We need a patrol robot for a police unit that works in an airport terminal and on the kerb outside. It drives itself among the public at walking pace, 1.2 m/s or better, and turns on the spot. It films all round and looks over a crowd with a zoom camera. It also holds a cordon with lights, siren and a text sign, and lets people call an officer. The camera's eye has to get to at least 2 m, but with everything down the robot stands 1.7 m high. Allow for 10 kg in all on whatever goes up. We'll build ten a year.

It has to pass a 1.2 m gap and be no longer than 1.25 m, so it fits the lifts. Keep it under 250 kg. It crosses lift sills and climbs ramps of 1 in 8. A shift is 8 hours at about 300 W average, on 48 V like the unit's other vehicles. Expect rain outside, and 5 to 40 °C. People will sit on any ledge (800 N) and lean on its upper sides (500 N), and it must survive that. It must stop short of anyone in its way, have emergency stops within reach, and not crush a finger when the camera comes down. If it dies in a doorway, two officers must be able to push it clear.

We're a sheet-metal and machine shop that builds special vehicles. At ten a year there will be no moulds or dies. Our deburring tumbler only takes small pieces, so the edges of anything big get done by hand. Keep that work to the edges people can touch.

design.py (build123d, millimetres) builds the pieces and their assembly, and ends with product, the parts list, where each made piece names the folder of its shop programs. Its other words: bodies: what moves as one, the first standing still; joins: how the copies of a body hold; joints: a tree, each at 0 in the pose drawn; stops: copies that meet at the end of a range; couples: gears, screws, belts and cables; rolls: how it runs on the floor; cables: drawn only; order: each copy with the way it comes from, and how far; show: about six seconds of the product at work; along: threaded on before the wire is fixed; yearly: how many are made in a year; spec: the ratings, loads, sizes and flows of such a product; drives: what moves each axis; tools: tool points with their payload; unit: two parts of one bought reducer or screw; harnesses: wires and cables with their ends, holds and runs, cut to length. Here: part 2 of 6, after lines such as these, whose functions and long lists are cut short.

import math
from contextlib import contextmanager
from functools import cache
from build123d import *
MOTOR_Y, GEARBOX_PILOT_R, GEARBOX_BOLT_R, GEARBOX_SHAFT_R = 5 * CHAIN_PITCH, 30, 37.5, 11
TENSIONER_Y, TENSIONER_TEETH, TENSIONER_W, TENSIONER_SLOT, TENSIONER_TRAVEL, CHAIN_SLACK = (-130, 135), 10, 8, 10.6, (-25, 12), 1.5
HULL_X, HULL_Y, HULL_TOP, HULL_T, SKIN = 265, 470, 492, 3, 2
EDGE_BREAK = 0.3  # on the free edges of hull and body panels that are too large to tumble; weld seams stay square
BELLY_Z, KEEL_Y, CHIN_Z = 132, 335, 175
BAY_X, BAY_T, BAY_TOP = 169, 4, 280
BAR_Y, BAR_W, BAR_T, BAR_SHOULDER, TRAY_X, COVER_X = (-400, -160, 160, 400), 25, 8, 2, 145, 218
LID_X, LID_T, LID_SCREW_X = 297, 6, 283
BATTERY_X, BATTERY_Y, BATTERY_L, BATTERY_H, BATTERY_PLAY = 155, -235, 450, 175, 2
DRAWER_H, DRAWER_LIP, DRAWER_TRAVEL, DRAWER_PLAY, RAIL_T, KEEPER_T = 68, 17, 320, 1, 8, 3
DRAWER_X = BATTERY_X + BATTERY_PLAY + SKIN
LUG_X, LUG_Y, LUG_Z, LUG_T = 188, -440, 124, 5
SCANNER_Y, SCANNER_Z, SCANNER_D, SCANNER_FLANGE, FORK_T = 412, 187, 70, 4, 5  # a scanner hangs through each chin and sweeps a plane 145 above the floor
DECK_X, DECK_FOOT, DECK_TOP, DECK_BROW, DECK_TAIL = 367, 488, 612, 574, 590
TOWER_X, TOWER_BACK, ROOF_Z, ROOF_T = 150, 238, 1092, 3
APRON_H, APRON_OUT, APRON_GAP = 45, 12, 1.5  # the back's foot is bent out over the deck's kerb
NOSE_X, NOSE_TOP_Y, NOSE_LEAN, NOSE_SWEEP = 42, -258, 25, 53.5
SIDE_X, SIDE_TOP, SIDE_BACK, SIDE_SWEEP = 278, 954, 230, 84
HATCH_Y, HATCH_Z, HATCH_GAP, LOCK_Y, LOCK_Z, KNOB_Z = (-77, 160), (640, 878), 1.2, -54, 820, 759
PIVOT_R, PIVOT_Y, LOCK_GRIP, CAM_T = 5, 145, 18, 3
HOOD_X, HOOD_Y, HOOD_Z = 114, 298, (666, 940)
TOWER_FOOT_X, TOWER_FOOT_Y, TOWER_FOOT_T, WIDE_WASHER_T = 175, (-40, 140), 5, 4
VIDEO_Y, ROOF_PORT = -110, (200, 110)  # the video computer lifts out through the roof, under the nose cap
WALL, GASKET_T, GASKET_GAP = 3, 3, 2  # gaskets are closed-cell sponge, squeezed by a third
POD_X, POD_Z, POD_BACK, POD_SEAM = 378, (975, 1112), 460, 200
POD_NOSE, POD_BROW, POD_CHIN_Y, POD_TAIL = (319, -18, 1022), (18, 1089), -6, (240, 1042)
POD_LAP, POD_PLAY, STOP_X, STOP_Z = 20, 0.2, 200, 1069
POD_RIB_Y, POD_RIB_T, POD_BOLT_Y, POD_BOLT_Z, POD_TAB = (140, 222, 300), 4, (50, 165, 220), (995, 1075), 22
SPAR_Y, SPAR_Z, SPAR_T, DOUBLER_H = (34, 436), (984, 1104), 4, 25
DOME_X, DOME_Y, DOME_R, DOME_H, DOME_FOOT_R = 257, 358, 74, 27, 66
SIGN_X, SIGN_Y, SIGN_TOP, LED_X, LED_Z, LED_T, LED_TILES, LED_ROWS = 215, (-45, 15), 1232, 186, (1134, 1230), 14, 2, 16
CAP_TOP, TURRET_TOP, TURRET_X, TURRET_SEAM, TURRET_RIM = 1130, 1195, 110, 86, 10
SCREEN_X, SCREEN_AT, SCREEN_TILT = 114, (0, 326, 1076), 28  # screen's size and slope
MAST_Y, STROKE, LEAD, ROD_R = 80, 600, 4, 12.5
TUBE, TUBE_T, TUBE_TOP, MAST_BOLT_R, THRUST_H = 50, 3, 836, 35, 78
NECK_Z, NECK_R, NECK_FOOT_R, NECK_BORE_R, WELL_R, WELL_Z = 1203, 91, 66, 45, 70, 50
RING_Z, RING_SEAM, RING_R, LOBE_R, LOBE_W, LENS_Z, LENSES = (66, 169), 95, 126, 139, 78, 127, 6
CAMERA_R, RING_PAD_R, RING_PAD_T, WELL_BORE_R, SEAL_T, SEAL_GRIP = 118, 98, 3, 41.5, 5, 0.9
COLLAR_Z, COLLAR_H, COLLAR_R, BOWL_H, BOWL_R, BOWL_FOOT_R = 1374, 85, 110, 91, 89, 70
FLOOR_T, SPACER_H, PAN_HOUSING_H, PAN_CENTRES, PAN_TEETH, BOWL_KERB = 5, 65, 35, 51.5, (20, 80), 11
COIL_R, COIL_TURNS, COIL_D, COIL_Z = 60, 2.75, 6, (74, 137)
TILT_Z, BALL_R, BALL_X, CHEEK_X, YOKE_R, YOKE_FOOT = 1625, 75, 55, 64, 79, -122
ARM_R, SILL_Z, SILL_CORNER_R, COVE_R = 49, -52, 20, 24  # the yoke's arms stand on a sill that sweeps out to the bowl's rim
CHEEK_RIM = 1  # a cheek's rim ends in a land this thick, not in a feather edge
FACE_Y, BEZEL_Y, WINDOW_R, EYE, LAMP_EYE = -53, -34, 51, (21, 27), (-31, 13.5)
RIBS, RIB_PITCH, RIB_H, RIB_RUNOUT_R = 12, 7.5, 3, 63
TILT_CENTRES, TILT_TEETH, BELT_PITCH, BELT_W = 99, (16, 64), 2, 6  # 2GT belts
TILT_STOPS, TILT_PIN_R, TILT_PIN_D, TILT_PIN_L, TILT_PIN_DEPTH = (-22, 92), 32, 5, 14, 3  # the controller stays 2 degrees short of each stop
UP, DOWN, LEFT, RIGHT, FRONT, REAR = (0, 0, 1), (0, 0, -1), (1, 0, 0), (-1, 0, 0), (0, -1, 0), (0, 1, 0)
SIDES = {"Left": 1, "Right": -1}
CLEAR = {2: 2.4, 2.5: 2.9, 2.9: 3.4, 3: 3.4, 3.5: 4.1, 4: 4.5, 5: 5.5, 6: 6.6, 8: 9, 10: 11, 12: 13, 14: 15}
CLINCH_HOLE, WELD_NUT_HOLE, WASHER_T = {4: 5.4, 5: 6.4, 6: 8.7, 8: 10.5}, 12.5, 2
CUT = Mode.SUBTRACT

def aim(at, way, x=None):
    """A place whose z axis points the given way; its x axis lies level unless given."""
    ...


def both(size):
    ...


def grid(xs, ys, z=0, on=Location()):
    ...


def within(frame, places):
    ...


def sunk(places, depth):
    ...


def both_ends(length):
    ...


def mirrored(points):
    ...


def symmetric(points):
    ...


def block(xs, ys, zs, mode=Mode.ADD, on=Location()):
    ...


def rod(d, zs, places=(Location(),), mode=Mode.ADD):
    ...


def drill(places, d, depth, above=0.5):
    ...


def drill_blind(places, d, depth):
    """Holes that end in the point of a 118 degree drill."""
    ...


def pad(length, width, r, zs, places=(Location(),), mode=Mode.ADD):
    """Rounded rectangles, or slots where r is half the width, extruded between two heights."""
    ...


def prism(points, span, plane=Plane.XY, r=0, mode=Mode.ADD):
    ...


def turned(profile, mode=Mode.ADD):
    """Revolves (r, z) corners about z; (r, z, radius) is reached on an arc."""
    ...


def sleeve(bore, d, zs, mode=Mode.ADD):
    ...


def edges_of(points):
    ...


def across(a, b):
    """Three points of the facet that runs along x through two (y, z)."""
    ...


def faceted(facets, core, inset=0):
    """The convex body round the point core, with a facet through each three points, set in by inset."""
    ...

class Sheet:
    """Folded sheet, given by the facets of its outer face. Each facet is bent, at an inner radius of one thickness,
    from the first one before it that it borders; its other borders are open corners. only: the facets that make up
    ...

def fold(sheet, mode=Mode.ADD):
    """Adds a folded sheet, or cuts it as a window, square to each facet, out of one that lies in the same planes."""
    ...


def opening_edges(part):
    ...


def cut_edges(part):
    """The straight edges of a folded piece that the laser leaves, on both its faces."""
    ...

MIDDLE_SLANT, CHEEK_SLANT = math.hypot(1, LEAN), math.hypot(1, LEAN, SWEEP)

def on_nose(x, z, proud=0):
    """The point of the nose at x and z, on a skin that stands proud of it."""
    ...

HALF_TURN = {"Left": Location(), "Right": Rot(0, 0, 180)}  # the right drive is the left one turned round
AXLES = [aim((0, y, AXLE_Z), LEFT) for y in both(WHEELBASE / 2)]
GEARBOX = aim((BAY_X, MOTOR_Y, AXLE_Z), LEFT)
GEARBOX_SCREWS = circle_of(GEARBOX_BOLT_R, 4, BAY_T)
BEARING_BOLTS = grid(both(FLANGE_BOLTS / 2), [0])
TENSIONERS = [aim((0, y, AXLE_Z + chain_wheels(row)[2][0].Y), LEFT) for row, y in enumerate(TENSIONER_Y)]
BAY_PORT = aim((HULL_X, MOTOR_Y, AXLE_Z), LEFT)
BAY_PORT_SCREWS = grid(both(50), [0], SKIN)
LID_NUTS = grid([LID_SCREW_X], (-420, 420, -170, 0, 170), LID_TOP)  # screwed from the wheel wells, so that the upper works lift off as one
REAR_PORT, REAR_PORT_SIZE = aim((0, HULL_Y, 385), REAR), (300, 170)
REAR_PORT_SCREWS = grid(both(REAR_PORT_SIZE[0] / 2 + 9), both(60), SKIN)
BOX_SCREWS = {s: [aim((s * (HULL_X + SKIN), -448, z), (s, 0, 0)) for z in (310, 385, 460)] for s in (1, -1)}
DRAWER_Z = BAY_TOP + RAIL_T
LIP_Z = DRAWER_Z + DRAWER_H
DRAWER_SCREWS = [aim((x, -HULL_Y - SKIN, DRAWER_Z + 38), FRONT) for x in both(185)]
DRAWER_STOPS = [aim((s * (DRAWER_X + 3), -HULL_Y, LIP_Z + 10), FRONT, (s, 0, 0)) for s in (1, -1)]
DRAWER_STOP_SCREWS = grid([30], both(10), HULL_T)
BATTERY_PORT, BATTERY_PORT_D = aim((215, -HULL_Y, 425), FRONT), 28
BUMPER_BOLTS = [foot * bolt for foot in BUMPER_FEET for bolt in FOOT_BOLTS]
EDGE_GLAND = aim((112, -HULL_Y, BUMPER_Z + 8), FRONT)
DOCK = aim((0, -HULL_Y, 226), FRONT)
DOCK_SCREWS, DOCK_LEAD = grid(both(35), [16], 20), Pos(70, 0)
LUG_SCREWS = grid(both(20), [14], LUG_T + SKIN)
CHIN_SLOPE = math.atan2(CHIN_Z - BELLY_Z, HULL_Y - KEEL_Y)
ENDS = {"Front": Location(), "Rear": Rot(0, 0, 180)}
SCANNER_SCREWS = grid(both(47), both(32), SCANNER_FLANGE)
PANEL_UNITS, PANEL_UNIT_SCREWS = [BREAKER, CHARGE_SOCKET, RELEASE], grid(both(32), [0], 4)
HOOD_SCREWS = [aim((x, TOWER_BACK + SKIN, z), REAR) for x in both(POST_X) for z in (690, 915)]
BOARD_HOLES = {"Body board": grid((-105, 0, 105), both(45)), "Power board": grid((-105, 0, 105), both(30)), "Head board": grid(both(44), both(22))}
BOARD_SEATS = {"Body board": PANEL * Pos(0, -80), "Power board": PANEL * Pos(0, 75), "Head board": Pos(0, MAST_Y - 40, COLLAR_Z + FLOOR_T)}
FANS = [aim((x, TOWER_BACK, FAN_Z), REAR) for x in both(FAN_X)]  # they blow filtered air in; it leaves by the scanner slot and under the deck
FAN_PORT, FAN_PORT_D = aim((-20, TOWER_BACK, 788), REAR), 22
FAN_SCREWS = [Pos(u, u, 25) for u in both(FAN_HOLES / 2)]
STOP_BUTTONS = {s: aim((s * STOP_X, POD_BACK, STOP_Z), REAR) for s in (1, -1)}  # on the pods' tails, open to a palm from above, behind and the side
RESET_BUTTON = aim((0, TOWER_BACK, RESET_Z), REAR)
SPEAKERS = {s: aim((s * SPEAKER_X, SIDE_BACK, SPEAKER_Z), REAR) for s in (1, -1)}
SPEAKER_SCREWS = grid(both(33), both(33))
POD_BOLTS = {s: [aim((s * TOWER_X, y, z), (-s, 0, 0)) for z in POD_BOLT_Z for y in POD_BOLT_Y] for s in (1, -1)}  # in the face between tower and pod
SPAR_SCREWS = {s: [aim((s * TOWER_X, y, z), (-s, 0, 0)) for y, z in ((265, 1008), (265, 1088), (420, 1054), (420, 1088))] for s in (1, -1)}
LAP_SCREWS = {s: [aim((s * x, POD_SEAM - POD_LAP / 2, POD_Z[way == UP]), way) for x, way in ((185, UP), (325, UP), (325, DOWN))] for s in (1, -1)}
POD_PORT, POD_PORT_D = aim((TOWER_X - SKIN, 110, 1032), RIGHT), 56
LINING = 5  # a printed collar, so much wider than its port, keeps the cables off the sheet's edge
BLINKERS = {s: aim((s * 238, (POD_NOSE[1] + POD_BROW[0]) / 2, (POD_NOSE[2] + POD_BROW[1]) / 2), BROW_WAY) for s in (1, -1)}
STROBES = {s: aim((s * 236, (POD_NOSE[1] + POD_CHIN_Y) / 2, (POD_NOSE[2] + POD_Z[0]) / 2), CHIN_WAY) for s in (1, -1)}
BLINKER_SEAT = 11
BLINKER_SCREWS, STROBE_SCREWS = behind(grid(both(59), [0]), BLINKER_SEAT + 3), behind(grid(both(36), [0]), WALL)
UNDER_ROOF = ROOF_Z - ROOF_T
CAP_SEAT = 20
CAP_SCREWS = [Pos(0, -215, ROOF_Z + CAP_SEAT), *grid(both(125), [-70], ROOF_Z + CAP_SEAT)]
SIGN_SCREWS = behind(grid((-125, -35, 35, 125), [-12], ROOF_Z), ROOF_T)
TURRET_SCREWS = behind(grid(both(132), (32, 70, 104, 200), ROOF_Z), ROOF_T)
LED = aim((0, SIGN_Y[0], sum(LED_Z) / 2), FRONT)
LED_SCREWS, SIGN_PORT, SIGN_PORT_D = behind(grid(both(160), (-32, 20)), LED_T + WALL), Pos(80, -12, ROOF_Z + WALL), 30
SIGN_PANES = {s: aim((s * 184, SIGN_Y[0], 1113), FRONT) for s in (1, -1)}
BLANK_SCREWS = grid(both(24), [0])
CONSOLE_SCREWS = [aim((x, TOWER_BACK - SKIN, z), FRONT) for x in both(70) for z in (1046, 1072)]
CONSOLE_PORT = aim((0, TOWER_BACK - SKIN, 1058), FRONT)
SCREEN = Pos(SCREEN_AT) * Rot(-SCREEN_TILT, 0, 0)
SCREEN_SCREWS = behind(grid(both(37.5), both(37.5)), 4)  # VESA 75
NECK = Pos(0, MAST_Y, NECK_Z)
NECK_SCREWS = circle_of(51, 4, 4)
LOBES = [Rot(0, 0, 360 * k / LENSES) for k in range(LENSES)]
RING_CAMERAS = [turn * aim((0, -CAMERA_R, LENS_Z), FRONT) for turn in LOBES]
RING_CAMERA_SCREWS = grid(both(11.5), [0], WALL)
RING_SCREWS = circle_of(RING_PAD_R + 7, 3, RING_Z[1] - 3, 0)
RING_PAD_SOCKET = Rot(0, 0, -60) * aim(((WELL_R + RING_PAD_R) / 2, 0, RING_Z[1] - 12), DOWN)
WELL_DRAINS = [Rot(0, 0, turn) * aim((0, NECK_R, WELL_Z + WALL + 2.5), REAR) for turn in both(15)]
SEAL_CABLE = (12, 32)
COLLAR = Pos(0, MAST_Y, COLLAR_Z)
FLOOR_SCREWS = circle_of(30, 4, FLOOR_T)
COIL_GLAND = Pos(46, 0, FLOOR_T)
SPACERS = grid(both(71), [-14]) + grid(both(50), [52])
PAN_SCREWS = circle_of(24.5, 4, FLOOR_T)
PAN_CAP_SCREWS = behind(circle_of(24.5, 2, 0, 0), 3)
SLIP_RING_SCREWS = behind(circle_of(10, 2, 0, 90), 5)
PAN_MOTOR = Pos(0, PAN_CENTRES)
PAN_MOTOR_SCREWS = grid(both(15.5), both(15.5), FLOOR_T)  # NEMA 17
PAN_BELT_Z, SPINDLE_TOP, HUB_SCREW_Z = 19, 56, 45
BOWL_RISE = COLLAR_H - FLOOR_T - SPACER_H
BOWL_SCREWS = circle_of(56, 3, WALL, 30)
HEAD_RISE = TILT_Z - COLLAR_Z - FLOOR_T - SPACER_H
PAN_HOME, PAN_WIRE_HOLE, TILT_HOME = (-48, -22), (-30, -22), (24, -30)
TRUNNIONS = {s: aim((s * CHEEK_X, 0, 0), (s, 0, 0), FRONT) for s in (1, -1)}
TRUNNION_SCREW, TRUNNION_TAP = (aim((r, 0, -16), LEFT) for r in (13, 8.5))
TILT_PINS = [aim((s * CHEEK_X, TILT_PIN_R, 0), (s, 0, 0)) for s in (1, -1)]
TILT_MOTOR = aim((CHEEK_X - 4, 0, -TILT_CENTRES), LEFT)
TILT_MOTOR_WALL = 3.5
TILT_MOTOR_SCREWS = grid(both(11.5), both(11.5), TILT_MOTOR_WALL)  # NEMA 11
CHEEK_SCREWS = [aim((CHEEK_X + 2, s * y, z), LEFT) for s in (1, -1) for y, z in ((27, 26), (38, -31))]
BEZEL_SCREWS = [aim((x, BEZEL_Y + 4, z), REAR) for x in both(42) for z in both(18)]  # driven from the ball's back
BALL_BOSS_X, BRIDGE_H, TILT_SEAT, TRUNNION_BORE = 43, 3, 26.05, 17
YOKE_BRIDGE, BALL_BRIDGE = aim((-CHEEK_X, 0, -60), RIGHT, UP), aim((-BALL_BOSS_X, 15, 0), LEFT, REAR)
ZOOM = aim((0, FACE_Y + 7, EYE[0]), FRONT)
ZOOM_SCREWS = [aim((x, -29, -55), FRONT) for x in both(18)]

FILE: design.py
def make_tower_side(edge_break=EDGE_BREAK):
    front = [on_nose(TOWER_X, z)[1:] for z in (DECK_TOP, UNDER_ROOF)]
    lap = SKIN * MIDDLE_SLANT ** 2 / CHEEK_SLANT
    back = [(TOWER_BACK, UNDER_ROOF), (TOWER_BACK, DECK_TOP + APRON_H), (TOWER_BACK + APRON_OUT, DECK_TOP)]
    with BuildPart() as side:
        prism([*[(y + lap, z) for y, z in front], *back], (TOWER_X - SKIN, TOWER_X), Plane.YZ)
        pad(230, 270, 20, (-4, 1), [aim((TOWER_X, 82, 772), LEFT)], CUT)
        if edge_break:
            chamfer(opening_edges(side.part) + [edge for edge in side.edges() if edge.center().Y > TOWER_BACK - SKIN and edge.length > 2 * SKIN], edge_break)
        drill(sunk(POD_BOLTS[1], -SKIN), CLEAR[5], 4)
        drill([POD_PORT], POD_PORT_D + LINING + 1, 4)
    return side.part


def make_tower_doubler():
    """Welded into the corner of side, roof and back, it takes the pull of a pod's upper screws; it serves both sides"""
    with BuildPart() as doubler:
        block(both(SPAR_T / 2), (SPAR_Y[0] - 10, TOWER_BACK - SKIN), (UNDER_ROOF - DOUBLER_H, UNDER_ROOF))
        drill([aim((SPAR_T / 2, y, POD_BOLT_Z[1]), LEFT) for y in POD_BOLT_Y], CLEAR[5], SPAR_T)
    return doubler.part


def make_tower_foot():
    """Welded along a tower side, inside the side box; its wide holes take up the shell's weld shrinkage"""
    span = TOWER_FOOT_Y[1] - TOWER_FOOT_Y[0]
    with BuildPart() as foot:
        pad(2 * (TOWER_FOOT_X - TOWER_X), span + 50, 3, (0, TOWER_FOOT_T))
        drill(grid([0], both(span / 2), TOWER_FOOT_T), 13, 6)
    return foot.part


def console_port(grow, zs, mode=CUT):
    pad(80 + grow, 30 + grow, 15 + grow, zs, [CONSOLE_PORT], mode)


def tower_back_sheet():
    section = [(TOWER_BACK, UNDER_ROOF), (TOWER_BACK, DECK_TOP + APRON_H), (TOWER_BACK + APRON_OUT * (1 - APRON_GAP / APRON_H), DECK_TOP + APRON_GAP)]
    return Sheet(SKIN, REAR, *[symmetric([(TOWER_X - SKIN, *a), (TOWER_X - SKIN, *b)]) for a, b in zip(section, section[1:])])


def make_tower_back():
    with BuildPart() as back:
        fold(tower_back_sheet())
        drill(HOOD_SCREWS, CLEAR[6], 6)
        drill(FANS, 76, 4)
        drill([fan * screw for fan in FANS for screw in FAN_SCREWS], CLINCH_HOLE[4], 30)
        drill([FAN_PORT], FAN_PORT_D, 4)
        drill([RESET_BUTTON], 22.3, 4)
        drill(CONSOLE_SCREWS, CLEAR[5], 4)
        console_port(LINING + 1, (-4, 1))
    return back.part


def make_roof():
    with BuildPart() as roof:
        prism(symmetric([on_nose(NOSE_X, UNDER_ROOF)[:2], on_nose(TOWER_X, UNDER_ROOF)[:2], (TOWER_X, TOWER_BACK)]), (UNDER_ROOF, ROOF_Z))
        pad(190, 116, 30, (UNDER_ROOF, ROOF_Z), [Pos(0, MAST_Y)], CUT)
        pad(*ROOF_PORT, 8, (UNDER_ROOF, ROOF_Z), [Pos(0, VIDEO_Y)], CUT)
        drill(sunk(CAP_SCREWS, CAP_SEAT), CLINCH_HOLE[4], 5)
        drill(SIGN_SCREWS + TURRET_SCREWS, CLEAR[3.5], 5)
        drill([SIGN_PORT], SIGN_PORT_D + LINING + 1, 8)
    return roof.part


def side_box_sheet(s=1):
    inner = TOWER_X + 1.1  # the slanted facet meets the tower with its inner edge

    def at(x, sweep, z):
        return (x, on_nose(TOWER_X, z)[1] + sweep, z)

    foot = DECK_TOP + 0.8
    low, high = at(SIDE_X, SIDE_SWEEP, DECK_TOP), at(SIDE_X, SIDE_SWEEP, SIDE_TOP)
    corner, heel = (SIDE_X, SIDE_BACK, SIDE_TOP), (SIDE_X, SIDE_BACK, DECK_TOP)
    peak = at(TOWER_X, 2, SIDE_TOP)
    sweep = 2 + (SIDE_SWEEP - 2) * (inner - TOWER_X) / (SIDE_X - TOWER_X)
    facets = [[low, high, corner, heel],
              [at(SIDE_X, SIDE_SWEEP, foot), high, at(inner, sweep, SIDE_TOP), at(inner, sweep, foot)],
              [high, corner, (TOWER_X, SIDE_BACK, SIDE_TOP), peak],
              [corner, heel, (TOWER_X, SIDE_BACK, DECK_TOP), (TOWER_X, SIDE_BACK, SIDE_TOP)]]
    return Sheet(SKIN, (s, 0, 0), *(facets if s > 0 else map(mirrored, facets)))


def side_box(s, edge_break):
    with BuildPart() as box:
        fold(side_box_sheet(s))
        pad(HATCH_Y[1] - HATCH_Y[0], HATCH_Z[1] - HATCH_Z[0], 3, (-4, 1), [aim((s * SIDE_X, sum(HATCH_Y) / 2, sum(HATCH_Z) / 2), (s, 0, 0))], CUT)
        pad(52, 4, 2, (-4, 1), grid([0], range(-24, 25, 8), on=SPEAKERS[s]), CUT)
        if edge_break:
            chamfer(opening_edges(box.part), edge_break)
        drill(within(SPEAKERS[s], SPEAKER_SCREWS), CLEAR[4], 4)
    return box.part


def make_left_side_box(edge_break=EDGE_BREAK):
    return side_box(1, edge_break)


def make_right_side_box(edge_break=EDGE_BREAK):
    return side_box(-1, edge_break)


def make_hatch():
    """Drawn about its middle plane, so that it serves both sides."""
    with BuildPart() as hatch:
        pad(HATCH_Y[1] - HATCH_Y[0] - 2 * HATCH_GAP, HATCH_Z[1] - HATCH_Z[0] - 2 * HATCH_GAP, 2, both(SKIN / 2), [aim((0, sum(HATCH_Y) / 2, sum(HATCH_Z) / 2), LEFT)])
        drill([aim((SKIN, LOCK_Y, LOCK_Z), LEFT)], 16.3, 4)
        drill([aim((SKIN, LOCK_Y, KNOB_Z), LEFT)], CLEAR[5], 4)
    return hatch.part


PIVOT_L, PIVOT_BORE, PIVOT_DEPTH = HATCH_Z[1] - HATCH_Z[0] - 0.6, 5.1, 16


def make_hatch_pivot():
    with BuildPart() as pivot:
        rod(2 * PIVOT_R, (0, PIVOT_L))
        drill_blind(both_ends(PIVOT_L), PIVOT_BORE, PIVOT_DEPTH)
    return pivot.part


def make_pivot_block():
    with BuildPart() as pivot:
        prism([(PIVOT_R, -22), (PIVOT_R, 22), (2, 22), (-7, 6), (-7, -6), (2, -22)], (0, 16))
        drill([Pos(0, 0, 16)], 5.2, 17)
        chamfer(pivot.edges().filter_by(GeomType.CIRCLE), 0.5)
    return pivot.part


def make_hatch_keeper():
    with BuildPart() as keeper:
        prism([(0, -25), (0, 25), (-12, 25), (-16, 10), (-16, -10), (-12, -25)], both(10))
    return keeper.part


def make_lock_cam():
    with BuildPart() as cam:
        pad(46, 20, 10, (0, CAM_T), [Pos(13, 0)])
        block(both(3.6), both(3.6), (0, CAM_T), CUT)
    return cam.part


def fan_hood_sheet():
    z0, z1, seat = *HOOD_Z, TOWER_BACK + SKIN
    flank = [(HOOD_X, HOOD_Y, z0), (HOOD_X, HOOD_Y, z1), (HOOD_X, seat, z1), (HOOD_X, seat, z0)]
    flange = [(HOOD_X, seat, z0), (HOOD_X, seat, z1), (TOWER_X - SKIN, seat, z1), (TOWER_X - SKIN, seat, z0)]
    ends = [symmetric([(HOOD_X, HOOD_Y, z), (HOOD_X, TOWER_BACK + 0.5, z)]) for z in HOOD_Z]
    return Sheet(SKIN, REAR, symmetric(flank[:2]), flank, mirrored(flank), flange, mirrored(flange), *ends)


def make_fan_hood(edge_break=EDGE_BREAK):
    with BuildPart() as hood:
        fold(fan_hood_sheet())
        pad(76, 6, 3, (-4, 1), [aim((x, HOOD_Y, z), REAR) for x in both(48) for z in range(780, 911, 13)], CUT)
        if edge_break:
            chamfer(opening_edges(hood.part) + [edge for edge in cut_edges(hood.part) if abs(edge.center().X) > HOOD_X + SKIN], edge_break)
        drill(HOOD_SCREWS, CLEAR[6], 4)
    return hood.part


def make_filter_mat():
    with BuildPart() as mat:
        pad(200, 160, 5, (0, 8))
    return mat.part


# ---------------------------------------------------------------- pods, sign and caps

@cache
def pod_body(inset):
    (x, y, z), (low, top) = POD_NOSE, POD_Z
    shoulder, crown, hip, keel = (POD_X, POD_SEAM, 1096), (362, POD_SEAM, top), (POD_X, POD_SEAM, 997), (356, POD_SEAM, low)
    outline = [(POD_CHIN_Y, low), (y, z), POD_BROW, (110, top), (440, top), (POD_BACK, 1096), (POD_BACK, POD_TAIL[1]), (POD_TAIL[0], low)]
    return faceted([*[across(a, b) for a, b in edges_of(outline)],
                    [(TOWER_X, 0, low), (TOWER_X, 0, top), (TOWER_X, POD_BACK, top)],
                    [shoulder, hip, (POD_X, POD_BACK, top)], [shoulder, hip, POD_NOSE],
                    [(POD_X, 428, low), (POD_X, 428, top), (345, POD_BACK, top)],
                    [shoulder, crown, (POD_X, POD_BACK, shoulder[2])], [shoulder, crown, (327, 12, 1074)],
                    [hip, keel, (POD_X, POD_BACK, hip[2])], [hip, keel, (x, y, 986)],
                    [(POD_X, POD_TAIL[0], hip[2]), (keel[0], POD_TAIL[0], low), (POD_X, 428, 1049)]], (250, POD_SEAM, 1050), inset)


@cache
def pod_room():
    """The hollow between a pod's ring ribs, whose openings pass the cables and a hand"""
    with BuildPart() as room:
        add(pod_body(WALL))
        for y in POD_RIB_Y:
            block((TOWER_X, POD_X), both(POD_RIB_T / 2), POD_Z, CUT, Pos(0, y))
            pad(156, 76, 30, both(POD_RIB_T), [aim((262, y, 1049), REAR)])
        block((TOWER_X, TOWER_X + 18), (POD_SEAM, POD_RIB_Y[-1]), (SPAR_Z[1] + 1, POD_Z[1]), CUT)  # a thick corner where the tail pulls on the spar
    return room.part


@cache
def spar_way():
    """The gap along the inner wall through which the spar slides with its nuts"""
    with BuildPart() as way:
        add(pod_body(WALL))
        block((TOWER_X, TOWER_X + WALL + SPAR_T + 4), SPAR_Y, (SPAR_Z[0] - 1, SPAR_Z[1] + 1), Mode.INTERSECT)
    return way.part


def pod_tabs(grow, mode):
    """Two tabs of the front half reach back under the last bolts, so that these do not clamp the tail"""
    places = [aim((TOWER_X, POD_SEAM, z), LEFT) for z in POD_BOLT_Z]
    pad(2 * (POD_BOLT_Y[-1] - POD_SEAM + grow) + POD_TAB, POD_TAB + 2 * grow, POD_TAB, (0, WALL), places, mode)


def make_pod_spar():
    """Bolted to the tower through the front half, it carries the tail and someone who leans on it; it serves both sides"""
    (front, back), (low, high) = SPAR_Y, SPAR_Z
    face = Pos(-TOWER_X - SPAR_T / 2, 0)
    with BuildPart() as spar:
        prism([(front, low), (TOWER_BACK, low), (back, low + 60), (back, high), (110, high), (front, high - 20)], both(SPAR_T / 2), Plane.YZ, 5)
        drill([face * POD_PORT], POD_PORT_D + 16, SKIN + SPAR_T)
        pad(110, 40, 20, both(SPAR_T), [aim((340, 0, 1062), LEFT)], CUT)
        drill(within(face, POD_BOLTS[1] + SPAR_SCREWS[1]), CLINCH_HOLE[5], SPAR_T)
    return spar.part


@cache
def make_left_pod_front():
    with BuildPart() as room:
        add(pod_room())
        block(both(74), both(27), (-BLINKER_SEAT, 0), CUT, BLINKERS[1])
    with BuildPart() as pod:
        add(pod_body(0))
        add(room.part, mode=CUT)
        add(spar_way(), mode=CUT)
        split(bisect_by=Plane.XZ.offset(-POD_SEAM), keep=Keep.TOP)
        pod_tabs(0, Mode.ADD)
        prism([(-70, -23), (70, -23), (70, 12), (59, 23), (-70, 23)], (-3, 1), Plane(BLINKERS[1]), 3, CUT)
        pad(106, 12, 6, (-BLINKER_SEAT - 1, 0), grid([0], both(10.5), on=BLINKERS[1]), CUT)
        drill(sunk(within(BLINKERS[1], BLINKER_SCREWS), 3), 2.3, 7)
        drill(within(STROBES[1], STROBE_SCREWS), CLEAR[3], 5)
        drill([STROBES[1]], 12, 5)
        drill(POD_BOLTS[1], CLEAR[5] + 0.5, WALL)
        rod(POD_PORT_D + LINING, (-SKIN - 1, 1), [POD_PORT])
        drill([POD_PORT], POD_PORT_D, 8, 2)
        with Locations(*LAP_SCREWS[1]):
            CounterSinkHole(CLEAR[3] / 2, 3.4, WALL + 1, 90)
    return pod.part


@cache
def make_left_pod_rear():
    with BuildPart() as lap:  # screwed into the front half, so that lamps, aerial and stop button can be changed
        add(pod_body(WALL + POD_PLAY))
        block((0, 400), (POD_SEAM - POD_LAP, POD_SEAM + 1), (900, 1200), Mode.INTERSECT)
    with BuildPart() as room:
        add(pod_room())
        split(bisect_by=Plane.XZ.offset(-POD_SEAM - 8), keep=Keep.BOTTOM)
    with BuildPart() as mouth:
        add(pod_body(2 * WALL))
        split(bisect_by=Plane.XZ.offset(-POD_SEAM - 9), keep=Keep.TOP)
    with BuildPart() as pod:
        add(pod_body(0))
        split(bisect_by=Plane.XZ.offset(-POD_SEAM), keep=Keep.BOTTOM)
        add(lap.part)
        for hollow in (mouth.part, room.part, spar_way()):
            add(hollow, mode=CUT)
        block((TOWER_X + WALL - POD_PLAY, TOWER_X + WALL), (POD_SEAM, TOWER_BACK), (SPAR_Z[0] - 1, SPAR_Z[1] + 1), CUT)
        pod_tabs(0.5, CUT)
        drill(SPAR_SCREWS[1], CLEAR[5] + 0.5, WALL)
        drill([Pos(DOME_X, DOME_Y, POD_Z[1])], 16.5, 5)
        drill([STOP_BUTTONS[1]], 22.3, 5)
        rod(10, (-11, -WALL - 1), LAP_SCREWS[1])
        drill(LAP_SCREWS[1], 4, 12)
    return pod.part


def make_aerial_gasket():  # drawn free
    with BuildPart() as gasket:
        sleeve(2 * DOME_FOOT_R + 1, 2 * DOME_R - 1, (0, GASKET_T))
    return gasket.part


def other_hand(part):
    with BuildPart() as other:
        add(part)
        mirror(about=Plane.YZ, mode=Mode.REPLACE)
    return other.part


def make_right_pod_front():
    return other_hand(make_left_pod_front())


def make_right_pod_rear():
    return other_hand(make_left_pod_rear())


def sign_half(s):
    (y0, y1), middle = SIGN_Y, (s * 100, -20, 1150)
    outline = [(y0, ROOF_Z), (y0, SIGN_TOP), (-18, SIGN_TOP), (y1, 1172), (y1, ROOF_Z)]
    facets = [*[across(a, b) for a, b in edges_of(outline)], *[[(x, 0, 0), (x, 1, 0), (x, 0, 1)] for x in (0, s * SIGN_X)]]
    with BuildPart() as room:
        add(faceted(facets, middle, WALL))
        rod(10, (-18, 0), SIGN_SCREWS, CUT)
        rod(13, (-WALL, 60), within(LED, LED_SCREWS), CUT)
        block(both(32), both(20), (-11, 0), CUT, SIGN_PANES[s])
    with BuildPart() as case:
        add(faceted(facets, middle))
        add(room.part, mode=CUT)
        block(both(LED_X + 0.3), (y0, y0 + LED_T), (LED_Z[0] - 0.3, LED_Z[1] + 0.3), CUT)
        drill(sunk(SIGN_SCREWS, ROOF_T), 2.8, 13)
        drill(within(LED, LED_SCREWS), CLEAR[3], 4)
        rod(8, (0, 60), within(LED, LED_SCREWS), CUT)
        if s > 0:
            rod(SIGN_PORT_D + LINING, (-WALL - ROOF_T - 1, -1), [SIGN_PORT])
            drill([SIGN_PORT], SIGN_PORT_D, 8)
        pad(58, 34, 2, (-SKIN, 1), [SIGN_PANES[s]], CUT)
        drill(within(SIGN_PANES[s], BLANK_SCREWS), 2.3, 12)
        pad(28, 16, 2, (-12, 0), [SIGN_PANES[s]], CUT)
    return case.part


def make_left_sign_case():
    return sign_half(1)


def make_right_sign_case():
    return sign_half(-1)


def make_sign_window():
    with BuildPart() as window:
        pad(37.6, 25.6, 2, (-SKIN, 0))
    return window.part


def make_sign_blank():
    with BuildPart() as blank:
        pad(57.4, 33.4, 2, (-SKIN, 0))
        drill(BLANK_SCREWS, CLEAR[2.9], 3)
    return blank.part


def make_sign_frame():
    with BuildPart() as frame:
        add(make_sign_blank())
        pad(38, 26, 2, (-SKIN, 0), mode=CUT)
    return frame.part


def roof_cap(facets, core, screws, boss):
    """A faceted shell that stands open on the roof, with bosses for its screws."""
    with BuildPart() as room:
        add(faceted(facets, core, WALL))
        rod(boss, both(120), screws, CUT)
    with BuildPart() as cap:
        add(faceted(facets, core))
        add(room.part, mode=CUT)
        split(bisect_by=Plane.XY.offset(ROOF_Z))
    return cap.part


def make_nose_cap():
    brow, back = on_nose(NOSE_X, 1113), SIGN_Y[0] - 0.3
    side = [[brow, on_nose(NOSE_X, ROOF_Z), on_nose(TOWER_X, ROOF_Z)], [(TOWER_X, 0, ROOF_Z), (TOWER_X, 1, ROOF_Z), (TOWER_X, 0, CAP_TOP)]]
    outline = [on_nose(0, ROOF_Z)[1:], brow[1:], (-100, CAP_TOP), (back, CAP_TOP), (back, ROOF_Z)]
    with BuildPart() as cap:
        add(roof_cap([*[across(a, b) for a, b in edges_of(outline)[:-1]], *side, *map(mirrored, side)], (0, -100, 1100), CAP_SCREWS, 14))
        drill(CAP_SCREWS, CLEAR[4], CAP_SEAT)
        rod(8, (0, 30), CAP_SCREWS, CUT)
    return cap.part


def turret_facets():
    front, x = SIGN_Y[1] + 0.3, TOWER_X - 0.5
    outline = [(front, ROOF_Z), (front, TURRET_TOP), (185, TURRET_TOP), (TOWER_BACK - 0.5, 1118), (TOWER_BACK - 0.5, ROOF_Z)]
    side = [[(x, 0, ROOF_Z), (x, 1, ROOF_Z), (x, 0, 1118)], [(x, 0, 1118), (x, 1, 1118), (TURRET_X, 0, TURRET_TOP)]]
    return [*[across(a, b) for a, b in edges_of(outline)[:-1]], *side, *map(mirrored, side)], (0, MAST_Y, 1120)


def seam_band(outer, inner, width, xs=both(TOWER_X)):
    """A band along the turret's seam, between two depths under its skin."""
    with BuildPart() as band:
        add(faceted(*turret_facets(), outer))
        add(faceted(*turret_facets(), inner), mode=CUT)
        block(xs, both(width / 2), (ROOF_Z, TURRET_TOP), Mode.INTERSECT, Pos(0, TURRET_SEAM))
    return band.part


@cache
def turret():
    inserts = sunk(within(NECK, NECK_SCREWS), 4 + NECK_Z - TURRET_TOP)
    with BuildPart() as shell:
        add(roof_cap(*turret_facets(), TURRET_SCREWS, 10))
        drill(sunk(TURRET_SCREWS, ROOF_T), 2.8, 13)
        rod(118, (TURRET_TOP - TURRET_RIM, TURRET_TOP), [Pos(0, MAST_Y)])
        add(seam_band(1, TURRET_RIM, GASKET_GAP + 2 * WALL))  # flanges, with a rebate for the gaskets
        add(seam_band(WALL / 2, TURRET_RIM + 1, GASKET_GAP), mode=CUT)
        drill([Pos(0, MAST_Y, TURRET_TOP)], 2 * NECK_BORE_R, 12)
        drill(inserts, 5, 11)
    return shell.part


def make_turret_gasket():
    """Seals one side of the seam, from the neck down to the roof; drawn free"""
    return seam_band(WALL / 2 + 0.2, TURRET_RIM - 1, GASKET_T, (NECK_BORE_R, TOWER_X))


def make_turret_front():
    with BuildPart() as half:
        add(turret())
        split(bisect_by=Plane.XZ.offset(0.4 - TURRET_SEAM), keep=Keep.TOP)
    return half.part


def make_turret_rear():
    with BuildPart() as half:
        add(turret())
        split(bisect_by=Plane.XZ.offset(-0.4 - TURRET_SEAM), keep=Keep.BOTTOM)
    return half.part


def make_screen_hood():
    with BuildPart() as hood:
        with BuildSketch(Plane.YZ) as cheek:
            with BuildLine():
                Polyline((318, 1158), (388, 1158), (406, 1122), (406, 1034), (TOWER_BACK, 1034), (TOWER_BACK, 1078))
                RadiusArc((TOWER_BACK, 1078), (318, 1158), 80)
            make_face()
            fillet(cheek.vertices().filter_by_position(Axis.X, 380, 420), 14)
        extrude(amount=SCREEN_X, both=True)
        with BuildSketch(Plane.YZ):
            with BuildLine():
                Polyline((318, 1154), (318, 1170), (420, 1170), (420, 1030), (TOWER_BACK + 4, 1030), (TOWER_BACK + 4, 1078))
                RadiusArc((TOWER_BACK + 4, 1078), (318, 1154), 76)
            make_face()
        extrude(amount=SCREEN_X - 4, both=True, mode=CUT)
        block(both(SCREEN_X - 2), (-74, 76), (-4, 0), on=SCREEN)
        pad(56, 40, 6, (-5, 1), [SCREEN], CUT)
        drill(within(SCREEN, SCREEN_SCREWS), CLEAR[4], 5)
        rod(14, (-14, -SKIN), CONSOLE_SCREWS)
        drill(sunk(CONSOLE_SCREWS, SKIN), 6, 13)
        console_port(LINING, (-SKIN - 1, 1), Mode.ADD)
        console_port(0, (-8, 2))
    return hood.part


# ---------------------------------------------------------------- neck and camera ring

def make_neck_spacer():
    with BuildPart() as spacer:
        sleeve(2 * NECK_BORE_R, 125, (TURRET_TOP - NECK_Z, 0))
        drill(NECK_SCREWS, CLEAR[4], 14)
    return spacer.part


@cache
def ring_body(inset):
    (z0, z1), r, i = RING_Z, RING_R - inset, inset
    with BuildPart() as lobe:
        for reach, chamfered in ((100, 0), (LOBE_R - 9 - 0.4 * i, 0), (LOBE_R - i, 9 - 0.6 * i)):
            with BuildSketch(Plane(aim((0, -reach, (z0 + z1) / 2), FRONT))) as section:
                Rectangle(LOBE_W - 2 * (i + chamfered), z1 - z0 - 2 * (i + chamfered))
                chamfer(section.vertices(), 5)
        loft(ruled=True)
    with BuildPart() as body:
        turned([(0, 4 * (i > 0)), (NECK_FOOT_R - 0.3 * i, 4 * (i > 0)), (NECK_R - i, 34, -42), (NECK_R - i, z0 + i), (r - 6, z0 + i), (r, z0 + i + 6),
                (r, z1 - i - 6), (r - 6, z1 - i), (0, z1 - i)])
        with Locations(*LOBES):
            add(lobe.part)
    return body.part


def make_neck():
    floor, well_top = RING_Z[0] + 1, RING_Z[1] - 6
    with BuildPart() as neck:
        add(ring_body(0))
        add(ring_body(WALL), mode=CUT)
        split(bisect_by=Plane.XY.offset(RING_SEAM - 0.4), keep=Keep.BOTTOM)
        sleeve(2 * WELL_R, 2 * (WELL_R + WALL), (WELL_Z, well_top))  # the coiled cable's well
        sleeve(2 * WELL_BORE_R, 2 * WELL_R, (WELL_Z, WELL_Z + WALL))
        rod(9, (WELL_Z - 5, WELL_Z + WALL), NECK_SCREWS, CUT)
        rod(10, (WELL_R + 1 - NECK_R, -1), WELL_DRAINS)  # rain leaves the well by two spouts at the back
        drill(WELL_DRAINS, 6, NECK_R - WELL_R + 2)
        for screw in RING_SCREWS:
            block((WELL_R - RING_PAD_R - 6, 0), both(1.5), (floor - screw.position.Z, -10), on=screw)
        rod(12, (floor - well_top - 3, -3), RING_SCREWS)
        drill(sunk(RING_SCREWS, 3), 2.8, 13)
        for camera in RING_CAMERAS:
            block(both(18), (floor - LENS_Z, 18), (0, WALL), on=camera)
            drill(within(camera, RING_CAMERA_SCREWS), CLEAR[3], 4)
        drill(sunk(RING_CAMERAS, -WALL), 14.4, 4)
        drill([Pos(0, 0, 4)], 2 * NECK_BORE_R, 5)
        drill(NECK_SCREWS, CLEAR[4], 5)
    return neck.part


def make_ring_cover():
    with BuildPart() as cover:
        add(ring_body(0))
        add(ring_body(WALL), mode=CUT)
        split(bisect_by=Plane.XY.offset(RING_SEAM))
        rod(2 * RING_PAD_R + 30, (RING_Z[1] - 6, RING_Z[1] - 1))
        drill([Pos(0, 0, RING_Z[1])], 2 * WELL_R, 7)
        drill([Pos(0, 0, RING_Z[1])], 2 * RING_PAD_R + 0.6, RING_PAD_T)  # the contact pad lies flush, under the collar
        drill([RING_PAD_SOCKET], 13, 12)
        drill(RING_SCREWS, CLEAR[3.5], 4)
        rod(8, (0, 4), RING_SCREWS, CUT)
        drill(sunk(RING_CAMERAS, CAMERA_R - LOBE_R), 15, 5)
    return cover.part


def make_well_seal():
    """Closes the well's floor round the mast and the coiled cable; drawn free"""
    with BuildPart() as seal:
        rod(2 * (WELL_BORE_R + SEAL_GRIP), (-SEAL_T, 0))
        pad(TUBE, TUBE, TUBE_T, (-SEAL_T, 0), mode=CUT)
        drill([Pos(SEAL_CABLE)], COIL_D + 0.4, SEAL_T)
    return seal.part

# ---------------------------------------------------------------- collar and pan-tilt head

def belt_opening(zs, grow=0, mode=CUT):
    rod(84 + 2 * grow, zs, mode=mode)
    pad(40 + 2 * grow, 40 + 2 * grow, 12 + grow, zs, [Pos(0, PAN_CENTRES - 9)], mode)


def make_collar():
    r, h = COLLAR_R, COLLAR_H
    with BuildPart() as collar:
        turned([(85.5, 0), (89, 0), (r, 21), (r, 62), (86, h), (0, h), (0, h - WALL), (85, h - WALL), (r - WALL, 61), (r - WALL, 22), (85.5, 1.5)])
        rod(12, (FLOOR_T - BOWL_RISE - WALL, -WALL - 1), sunk(BOWL_SCREWS, -h))
        drill(sunk(BOWL_SCREWS, -h), CLEAR[4], 15)
        belt_opening((h - 5, h))
    return collar.part


def make_collar_floor():
    with BuildPart() as floor:
        rod(170, (0, FLOOR_T))
        drill(FLOOR_SCREWS, CLEAR[6], 6)
        drill(sunk(SPACERS, -FLOOR_T), 4, 6)
        drill(within(COLLAR.inverse() * BOARD_SEATS["Head board"], BOARD_HOLES["Head board"]), 3, 6)
        drill([COIL_GLAND], 16, 6)
    return floor.part


def make_pan_plate():
    with BuildPart() as plate:
        sleeve(34, 160, (0, FLOOR_T))
        drill(PAN_SCREWS + sunk(SPACERS, -FLOOR_T), CLEAR[4], 6)
        drill(sunk(BOWL_SCREWS, WALL - FLOOR_T), 4, 6)
        drill([Pos(*PAN_WIRE_HOLE, FLOOR_T)], 11, 6)
        pad(22.4, 24.4, 11.2, (0, FLOOR_T), [PAN_MOTOR], CUT)  # slots set the belt's tension
        pad(3.6, 5.6, 1.8, (-FLOOR_T, 0), within(PAN_MOTOR, PAN_MOTOR_SCREWS), CUT)
    return plate.part


PAN_SEAT_R = 18.5 + 0.011  # 37 H7: the outer rings slide in, with retaining compound
PAN_HOUSING = [(19, -35), (29.5, -35), (30, -34.5), (30, -0.5), (29.5, 0), (19, 0), (PAN_SEAT_R, -0.5), (PAN_SEAT_R, -7), (17, -7), (17, -17),
               (PAN_SEAT_R, -17), (PAN_SEAT_R, -34.5)]
PAN_TAP, PAN_TAPS = 12, sunk(PAN_SCREWS, FLOOR_T) + sunk(within(Pos(0, 0, -PAN_HOUSING_H), PAN_CAP_SCREWS), 3)


def make_pan_housing():  # seats for two 6805 bearings
    with BuildPart() as housing:
        turned(PAN_HOUSING)
        drill_blind(PAN_TAPS, 4, PAN_TAP)
    return housing.part


def make_pan_cap():
    with BuildPart() as cap:
        sleeve(12.8, 60, (-3, 0))
        drill(PAN_CAP_SCREWS, CLEAR[4], 4)
        drill(SLIP_RING_SCREWS, 2.5, 6)
    return cap.part


SEAT_K5, SEAT_M5 = 0.0055, 0.006  # the mean grip, on the radius, of a bearing on a seat to k5 and to m5
PAN_SPINDLE = [(8.5, -30), (12, -30), (12.5 + SEAT_K5, -29.5), (12.5 + SEAT_K5, 0), (14, 0), (14, 12), (12.48, 12), (12.48, SPINDLE_TOP - 1), (11.5, SPINDLE_TOP),
               (8.5, SPINDLE_TOP), (8, SPINDLE_TOP - 0.5), (8, -29.5)]
CIRCLIP_GROOVE = (23.9, -25.3, -24)  # DIN 471 25
SPINDLE_TAP = aim((0, 12.5, HUB_SCREW_Z), REAR)


def make_pan_spindle():
    with BuildPart() as spindle:
        turned(PAN_SPINDLE)
        sleeve(CIRCLIP_GROOVE[0], 30, CIRCLIP_GROOVE[1:], CUT)
        drill([SPINDLE_TAP], 4, 8)
    return spindle.part


def make_bowl():
    sensor_top = TILT_Z + YOKE_FOOT - COLLAR_Z - COLLAR_H - 6
    with BuildPart() as bowl:
        turned([(0, 0), (BOWL_FOOT_R, 0), (BOWL_R, BOWL_H, -230), (BOWL_R - WALL, BOWL_H), (BOWL_FOOT_R - 2, WALL, 227), (0, WALL)])
        belt_opening((1, BOWL_KERB), 2, Mode.ADD)  # a kerb keeps rain out of the collar; it leaves by two weep holes at the back
        belt_opening((0, BOWL_KERB))
        drill([Rot(0, 0, turn) * aim((0, BOWL_FOOT_R + 6, WALL + 2), REAR) for turn in both(30)], 5, 10)
        drill(BOWL_SCREWS, CLEAR[4], 4)
        pad(12, 12, 2, (1, sensor_top), [Pos(PAN_HOME)])
        drill([aim((0, BOWL_R, HUB_SCREW_Z - BOWL_RISE), REAR)], 10, 20)  # for the hub screw's driver
    return bowl.part


def tie_bridge(place):
    """A bridge for a cable tie, with the bundle along x."""
    block(both(4), both(1.5), (-1, BRIDGE_H), on=place)
    block(both(1.7), both(2), (0, 1.5), CUT, place)


def yoke_body(inset, mode=Mode.ADD):
    r = YOKE_R - inset
    turned([(0, YOKE_FOOT), (r - 4, YOKE_FOOT), (r + 5, -78), (r + 1, -48, 140), (r, 0), (62 - inset, ARM_R + 1 - 0.4 * inset, -r), (0, ARM_R + 1 - 0.4 * inset)], mode)


def make_yoke():
    hub_foot, gap = HUB_SCREW_Z - HEAD_RISE - 10, BALL_X + 1
    with BuildPart() as cradle:
        Sphere(BALL_R + 1.5, rotation=(0, 90, 0))
        block(both(gap), both(90), both(90), Mode.INTERSECT)
    with BuildPart() as room:
        rod(142, (YOKE_FOOT + 5, -80))
        block(both(CHEEK_X - 4), both(90), (-130, 0), Mode.INTERSECT)
        block((-45, 45), (0, 90), (YOKE_FOOT + 5, -83))  # the motor goes in from behind
    with BuildPart() as yoke:
        yoke_body(0)
        with BuildSketch(Plane.YZ) as flank:
            with BuildLine():
                arm = RadiusArc((0, ARM_R), (ARM_R, 0), ARM_R)
                cove = RadiusArc((ARM_R, SILL_Z), (ARM_R + COVE_R, SILL_Z - COVE_R), -COVE_R)
                Line(arm @ 1, cove @ 0)
                Polyline(cove @ 1, (90, SILL_Z - COVE_R), (90, -130), (0, -130), arm @ 0)
            make_face()
            mirror(about=Plane.YZ)
        extrude(flank.sketch, CHEEK_X, both=True, mode=Mode.INTERSECT)
        pad(2 * gap, 170, SILL_CORNER_R, both(90), [aim((0, 0, SILL_Z + 85), FRONT)], CUT)
        add(cradle.part, mode=CUT)
        drill([Rot(0, 0, 38) * aim((0, 90, 0.5 - BALL_R), REAR)], 5, 90)  # rain leaves the ball's cradle for the bowl, beside the motor's opening
        add(room.part, mode=CUT)
        turned([(0, hub_foot), (20, hub_foot), (20, YOKE_FOOT - 8), (42, YOKE_FOOT), (0, YOKE_FOOT)])
        turned([(0, hub_foot), (13.6, hub_foot), (12.6, hub_foot + 1), (12.6, SPINDLE_TOP - HEAD_RISE), (8, SPINDLE_TOP - HEAD_RISE), (10, YOKE_FOOT + 6), (0, YOKE_FOOT + 6)], CUT)
        hub_screw = aim((0, 18, HUB_SCREW_Z - HEAD_RISE), REAR)
        drill([hub_screw], CLEAR[4], 8)
        rod(9, (0, 5), [hub_screw], CUT)
        drill(list(TRUNNIONS.values()), TILT_SEAT, 5)  # 6803 bearings, bonded in
        drill(list(TRUNNIONS.values()), 23.5, 9)
        drill(TILT_PINS, TILT_PIN_D + 0.1, 9)
        pad(22.4, 24.4, 11.2, (-1, 5), [TILT_MOTOR], CUT)  # slots set the belt's tension
        pad(2.9, 4.4, 1.45, (-5, 1), within(TILT_MOTOR, TILT_MOTOR_SCREWS), CUT)
        pad(30, 32, 3, (TILT_MOTOR_WALL, 5), [TILT_MOTOR], CUT)
        drill([aim((-CHEEK_X, 0, -TILT_CENTRES), RIGHT)], 30, 6)
        drill([turn * screw for turn in HALF_TURN.values() for screw in CHEEK_SCREWS], 2.3, 10.5)
        pad(12, 34, 2, (-5, 1), [aim((-CHEEK_X, TILT_HOME[0], TILT_HOME[1] - 10), RIGHT)], CUT)
        drill([aim((*PAN_HOME, YOKE_FOOT), DOWN)], 6.2, 3)
        tie_bridge(YOKE_BRIDGE)
    return yoke.part


def make_cheek():
    with BuildPart() as room:
        yoke_body(2.5)
        rod(10, (-3, 20), CHEEK_SCREWS, CUT)
    with BuildPart() as cheek:
        yoke_body(0)
        block((CHEEK_X + CHEEK_RIM, 90), both(90), (-74, 60), Mode.INTERSECT)
        extrude(cheek.faces().sort_by(Axis.X)[0], CHEEK_RIM, dir=RIGHT)
        add(room.part, mode=CUT)
        drill(CHEEK_SCREWS, CLEAR[2.9], 3)
        rod(6.2, (0, 20), CHEEK_SCREWS, CUT)
    return cheek.part


def ball_body(r, x):
    with BuildPart() as body:
        Sphere(r, rotation=(0, 90, 0))
        block(both(x), both(r + 1), both(r + 1), Mode.INTERSECT)
    return body.part


def stop_track(width, depth):
    """Cuts an arc into each flat of the ball, along which the yoke's stop pins run with 0.5 a side"""
    ease = math.degrees(0.5 / TILT_PIN_R)
    for x in (-BALL_X, BALL_X - depth):
        with BuildSketch(Plane.YZ.offset(x)) as track:
            with BuildLine(mode=Mode.PRIVATE):
                arc = CenterArc((0, 0), TILT_PIN_R, TILT_STOPS[0] + ease, TILT_STOPS[1] - TILT_STOPS[0] - 2 * ease)
            SlotArc(arc, width)
        extrude(track.sketch, depth, dir=LEFT, mode=CUT)


@cache
def ball_grooves():
    """Between the cooling ribs; they run out on the bezel."""
    with BuildPart() as grooves:
        with Locations(*[Pos((k - (RIBS - 1) / 2) * RIB_PITCH, 15, 55) for k in range(RIBS)]):
            Box(4, 120, 70)
        add(ball_body(BALL_R - RIB_H, BALL_X), mode=CUT)
        rod(2 * RIB_RUNOUT_R, (0, BALL_R), [aim((0, 0, 0), FRONT)], CUT)
    return grooves.part


def make_ball():
    with BuildPart() as room:
        add(ball_body(BALL_R - 5.5, BALL_X - WALL))
        for s in (1, -1):
            block((s * BALL_BOSS_X, s * BALL_X), (-13, 20), both(13), CUT)
        rod(11, (-5, 110), BEZEL_SCREWS, CUT)
        stop_track(TILT_PIN_D + 1 + 2 * WALL, TILT_PIN_DEPTH + WALL)
    with BuildPart() as ball:
        add(ball_body(BALL_R, BALL_X))
        add(room.part, mode=CUT)
        split(bisect_by=Plane.XZ.offset(-BEZEL_Y), keep=Keep.BOTTOM)
        add(ball_grooves(), mode=CUT)
        stop_track(TILT_PIN_D + 1, TILT_PIN_DEPTH + 0.5)
        drill(list(TRUNNIONS.values()), TRUNNION_BORE, 22)
        drill([t * TRUNNION_SCREW for t in TRUNNIONS.values()], CLEAR[3], 6)
        drill(BEZEL_SCREWS, CLEAR[2.9], 5)
        rod(6.5, (0, 110), BEZEL_SCREWS, CUT)
        drill([aim((-BALL_X, *TILT_HOME), RIGHT)], 6.2, 4)
        tie_bridge(BALL_BRIDGE)
    return ball.part


def make_bezel():
    face = aim((0, FACE_Y, 0), FRONT)
    with BuildPart() as room:
        add(ball_body(BALL_R - WALL, BALL_X - WALL))
        rod(2 * (RIB_RUNOUT_R - 2.5), (FACE_Y, -7), [face], Mode.INTERSECT)
        rod(10, (-25, 0), BEZEL_SCREWS, CUT)
    with BuildPart() as bezel:
        add(ball_body(BALL_R, BALL_X))
        block(both(80), (FACE_Y, BEZEL_Y), both(80), Mode.INTERSECT)
        add(room.part, mode=CUT)
        add(ball_grooves(), mode=CUT)
        block(both(24), (-29, -25), (-64, 1), on=ZOOM)  # the camera's shelf
        drill(within(ZOOM, ZOOM_SCREWS), CLEAR[3], 5)
        drill([face], 2 * WINDOW_R + 0.6, 3)
        drill([face * Pos(0, EYE[0])], 42, 8)
        drill([face * Pos(0, LAMP_EYE[0])], 18.2, 8)
        drill(sunk(BEZEL_SCREWS, 4), 2.3, 12)
    return bezel.part


def make_face_window():
    with BuildPart() as window:
        rod(2 * WINDOW_R, (0, 2))
        for z, r in (EYE, LAMP_EYE):
            drill([Pos(0, z, 2)], 2 * r, 3)
    return window.part


# Only the bearing's own 5 of a trunnion is tight; the shank slides through the bearing and into the ball.
TRUNNION_SHANK = [(8, -20), (8.48, -19.5), (8.48, -5.5), (8.5 + SEAT_M5, -5), (8.5 + SEAT_M5, 0), (9.8, 0)]
DRIVE_TRUNNION = [(0, -20), *TRUNNION_SHANK, (9.8, 1.5), (3.99, 1.5), (3.99, 8), (3.5, 8.5), (0, 8.5)]
HOLLOW_TRUNNION = [(5.5, -20), *TRUNNION_SHANK, (9.8, 1.2), (9.5, 1.5), (6, 1.5), (5, 0.5), (5, -19.5)]


def make_drive_trunnion():
    with BuildPart() as trunnion:
        turned(DRIVE_TRUNNION)
        drill([TRUNNION_SCREW], 3, 25)
    return trunnion.part


def make_hollow_trunnion():
    with BuildPart() as trunnion:
        turned(HOLLOW_TRUNNION)
        drill([TRUNNION_SCREW], 3, 12)
    return trunnion.part


# ---------------------------------------------------------------- chassis

HULL_PROFILE = [(KEEL_Y, BELLY_Z), (HULL_Y, CHIN_Z), (HULL_Y, HULL_TOP)]
INSIDE_X = HULL_X - HULL_T


def belly_sheet():
    def strip(a, b):
        return symmetric([(INSIDE_X, *a), (INSIDE_X, *b)])

    ends = [strip((s * a[0], a[1]), (s * b[0], b[1])) for s in (-1, 1) for a, b in zip(HULL_PROFILE, HULL_PROFILE[1:])]
    return Sheet(HULL_T, DOWN, strip((-KEEL_Y, BELLY_Z), (KEEL_Y, BELLY_Z)), *ends)


def in_chin(depth):
    """Where the front scanner's axis lies so deep behind the chin's outer face; z points into the hull."""
    z = BELLY_Z + (SCANNER_Y - KEEL_Y) * math.tan(CHIN_SLOPE) + depth / math.cos(CHIN_SLOPE)
    return Pos(0, -SCANNER_Y, z) * Rot(-math.degrees(CHIN_SLOPE), 0, 0)


def make_belly():
    with BuildPart() as belly:
        fold(belly_sheet())
        pad(2 * DRAWER_X + 12, BATTERY_H + 16, 3, (-5, 1), [aim((0, -HULL_Y, DRAWER_Z + BATTERY_H / 2 + 1), FRONT)], CUT)
        pad(2 * (DRAWER_X + DRAWER_LIP + 3), 10, 2, (-5, 1), [aim((0, -HULL_Y, LIP_Z + 1), FRONT)], CUT)
        drill([stop * screw for stop in DRAWER_STOPS for screw in DRAWER_STOP_SCREWS], CLINCH_HOLE[5], 8)
        drill(grid((*both(TRAY_X), *both(COVER_X)), both(KEEL_Y - 20), BELLY_Z + HULL_T), 8, 4)  # drains
        drill(DRAWER_SCREWS + within(DOCK, DOCK_SCREWS), CLINCH_HOLE[6], 25)
        drill(BUMPER_BOLTS, WELD_NUT_HOLE, 12)
        drill([DOCK * DOCK_LEAD], 22, 5)
        rod(SCANNER_D + 8, both(HULL_T), [turn * in_chin(HULL_T / 2) for turn in ENDS.values()], CUT)
        drill([BATTERY_PORT], BATTERY_PORT_D, 5)
        pad(*REAR_PORT_SIZE, 15, (-5, 1), [REAR_PORT], CUT)  # for fuses, converters and drivers
        drill(within(REAR_PORT, REAR_PORT_SCREWS), CLINCH_HOLE[5], 7)
        drill([EDGE_GLAND], 12.3, 5)
        drill(PANEL_UNITS, 46, 5)
        drill([unit * screw for unit in PANEL_UNITS for screw in PANEL_UNIT_SCREWS], CLINCH_HOLE[4], 9)
    return belly.part


def side_plate_sheet():
    wall = [(HULL_X, y, z) for y, z in symmetric(HULL_PROFILE)]
    flange = [(HULL_X, -HULL_Y, HULL_TOP), (HULL_X, HULL_Y, HULL_TOP), (HULL_X + 8, HULL_Y, HULL_TOP), (LID_X, HULL_Y - 25, HULL_TOP),
              (LID_X, 25 - HULL_Y, HULL_TOP), (HULL_X + 8, -HULL_Y, HULL_TOP)]
    return Sheet(HULL_T, LEFT, [(x, y, min(z, HULL_TOP - HULL_T)) for x, y, z in wall], [(x, y, z - HULL_T) for x, y, z in flange])


def drive_holes():
    """The holes that a side plate and its bay wall share."""
    seats = sunk(AXLES, -HULL_X)
    drill(seats, 44, 100)
    drill([seat * bolt for seat in seats for bolt in BEARING_BOLTS], CLEAR[14], 100)
    low, high = TENSIONER_TRAVEL
    pad(TENSIONER_SLOT, high - low + TENSIONER_SLOT, 1, (0, HULL_X + 1), [t * Pos(0, (low + high) / 2) for t in TENSIONERS], CUT)


def side_plate(side, edge_break):
    with BuildPart() as plate:
        fold(side_plate_sheet())
        if edge_break:
            chamfer([edge for edge in cut_edges(plate.part) if edge.center().X > HULL_X - 1], edge_break)
        drive_holes()
        pad(76, 76, 8, (-5, 1), [BAY_PORT], CUT)
        drill(within(BAY_PORT, BAY_PORT_SCREWS) + within(HALF_TURN[side], BOX_SCREWS[SIDES[side]]), CLINCH_HOLE[5], 7)
        drill(LID_NUTS, CLEAR[6], 10)
    return plate.part


def make_left_side_plate(edge_break=EDGE_BREAK):
    return side_plate("Left", edge_break)


def make_right_side_plate(edge_break=EDGE_BREAK):
    return side_plate("Right", edge_break)


def make_bay_wall():
    keel = (KEEL_Y - HULL_T * math.tan(CHIN_SLOPE / 2), BELLY_Z + HULL_T)
    bow = (HULL_Y - HULL_T, CHIN_Z + HULL_T * math.tan(math.pi / 4 - CHIN_SLOPE / 2))
    with BuildPart() as wall:
        prism(symmetric([keel, bow, (bow[0], BAY_TOP)]), (BAY_X, BAY_X + BAY_T), Plane.YZ, 5)
        drive_holes()
        drill(sunk([GEARBOX], -BAY_T), 2 * GEARBOX_PILOT_R + 0.3, 5)
        drill(within(GEARBOX, GEARBOX_SCREWS), CLEAR[6], 5)
        for y in BAR_Y:
            block((0, HULL_X), (y - BAR_W / 2 - 0.2, y + BAR_W / 2 + 0.2), (BAY_TOP - BAR_T, BAY_TOP), CUT)
    return wall.part


BAR_HOLES = grid((*both(TRAY_X), *both(COVER_X)), [0])


def make_cross_bar():
    """Its shoulders set the width of both chain bays for welding"""
    with BuildPart() as bar:
        block(both(INSIDE_X), both(BAR_W / 2), (-BAR_T, 0))
        for turn in HALF_TURN.values():
            block((BAY_X + BAY_T, INSIDE_X), both(BAR_W / 2 + BAR_SHOULDER), (-BAR_T, 0), on=turn)
        drill(BAR_HOLES, 5, BAR_T)
    return bar.part


def make_scanner_fork():
    """Welded level to an end wall; it is open toward the hull's middle, where the scanner comes in under the cross bar"""
    with BuildPart() as fork:
        prism(symmetric([(56, SCANNER_Y - HULL_Y + HULL_T), (56, 42)]), (-FORK_T, 0), r=2)
        pad(SCANNER_D + 2, 2 * SCANNER_D + 2, SCANNER_D, (-FORK_T, 0), [Pos(0, SCANNER_D / 2)], CUT)
        drill(sunk(SCANNER_SCREWS, SCANNER_FLANGE), 5, FORK_T)
    return fork.part


def make_scanner_seal():
    """Lies on the chin and closes round a floor scanner's head; drawn free"""
    grip = 1.1  # more than the welded fork and its screws let the head stray
    with BuildPart() as seal:
        rod(SCANNER_D + 28, both(GASKET_T / 2))
        pad(SCANNER_D - 2 * grip, round(SCANNER_D / math.cos(CHIN_SLOPE), 1) - 2 * grip, SCANNER_D, both(GASKET_T), mode=CUT)
    return seal.part


STIFFENER_D, STIFFENER_X = 16, 240


def make_stiffener():
    with BuildPart() as bar:
        rod(STIFFENER_D, both(STIFFENER_X))
    return bar.part


def make_belly_lug():
    top = BELLY_Z + (-LUG_Y - LUG_T - KEEL_Y) * (CHIN_Z - BELLY_Z) / (HULL_Y - KEEL_Y) - LUG_Z
    with BuildPart() as lug:
        prism(symmetric([(16, -22), (62, top - 14), (62, top)]), (0, LUG_T))
        fillet(lug.edges().filter_by(Axis.Z).group_by(Axis.Y)[0], 16)
        drill(LUG_SCREWS, 5, 8)
    return lug.part


def make_lug_plate():
    with BuildPart() as plate:
        prism([*symmetric([(18, 27), (32, 14), (5, -18)]), (0, 18)], (LUG_T, LUG_T + SKIN), r=4)
        drill(LUG_SCREWS, CLEAR[5], 3)
    return plate.part


def make_bay_cover():
    with BuildPart() as cover:
        pad(120, 96, 8, (0, SKIN))
        drill(BAY_PORT_SCREWS, CLEAR[5], 3)
    return cover.part
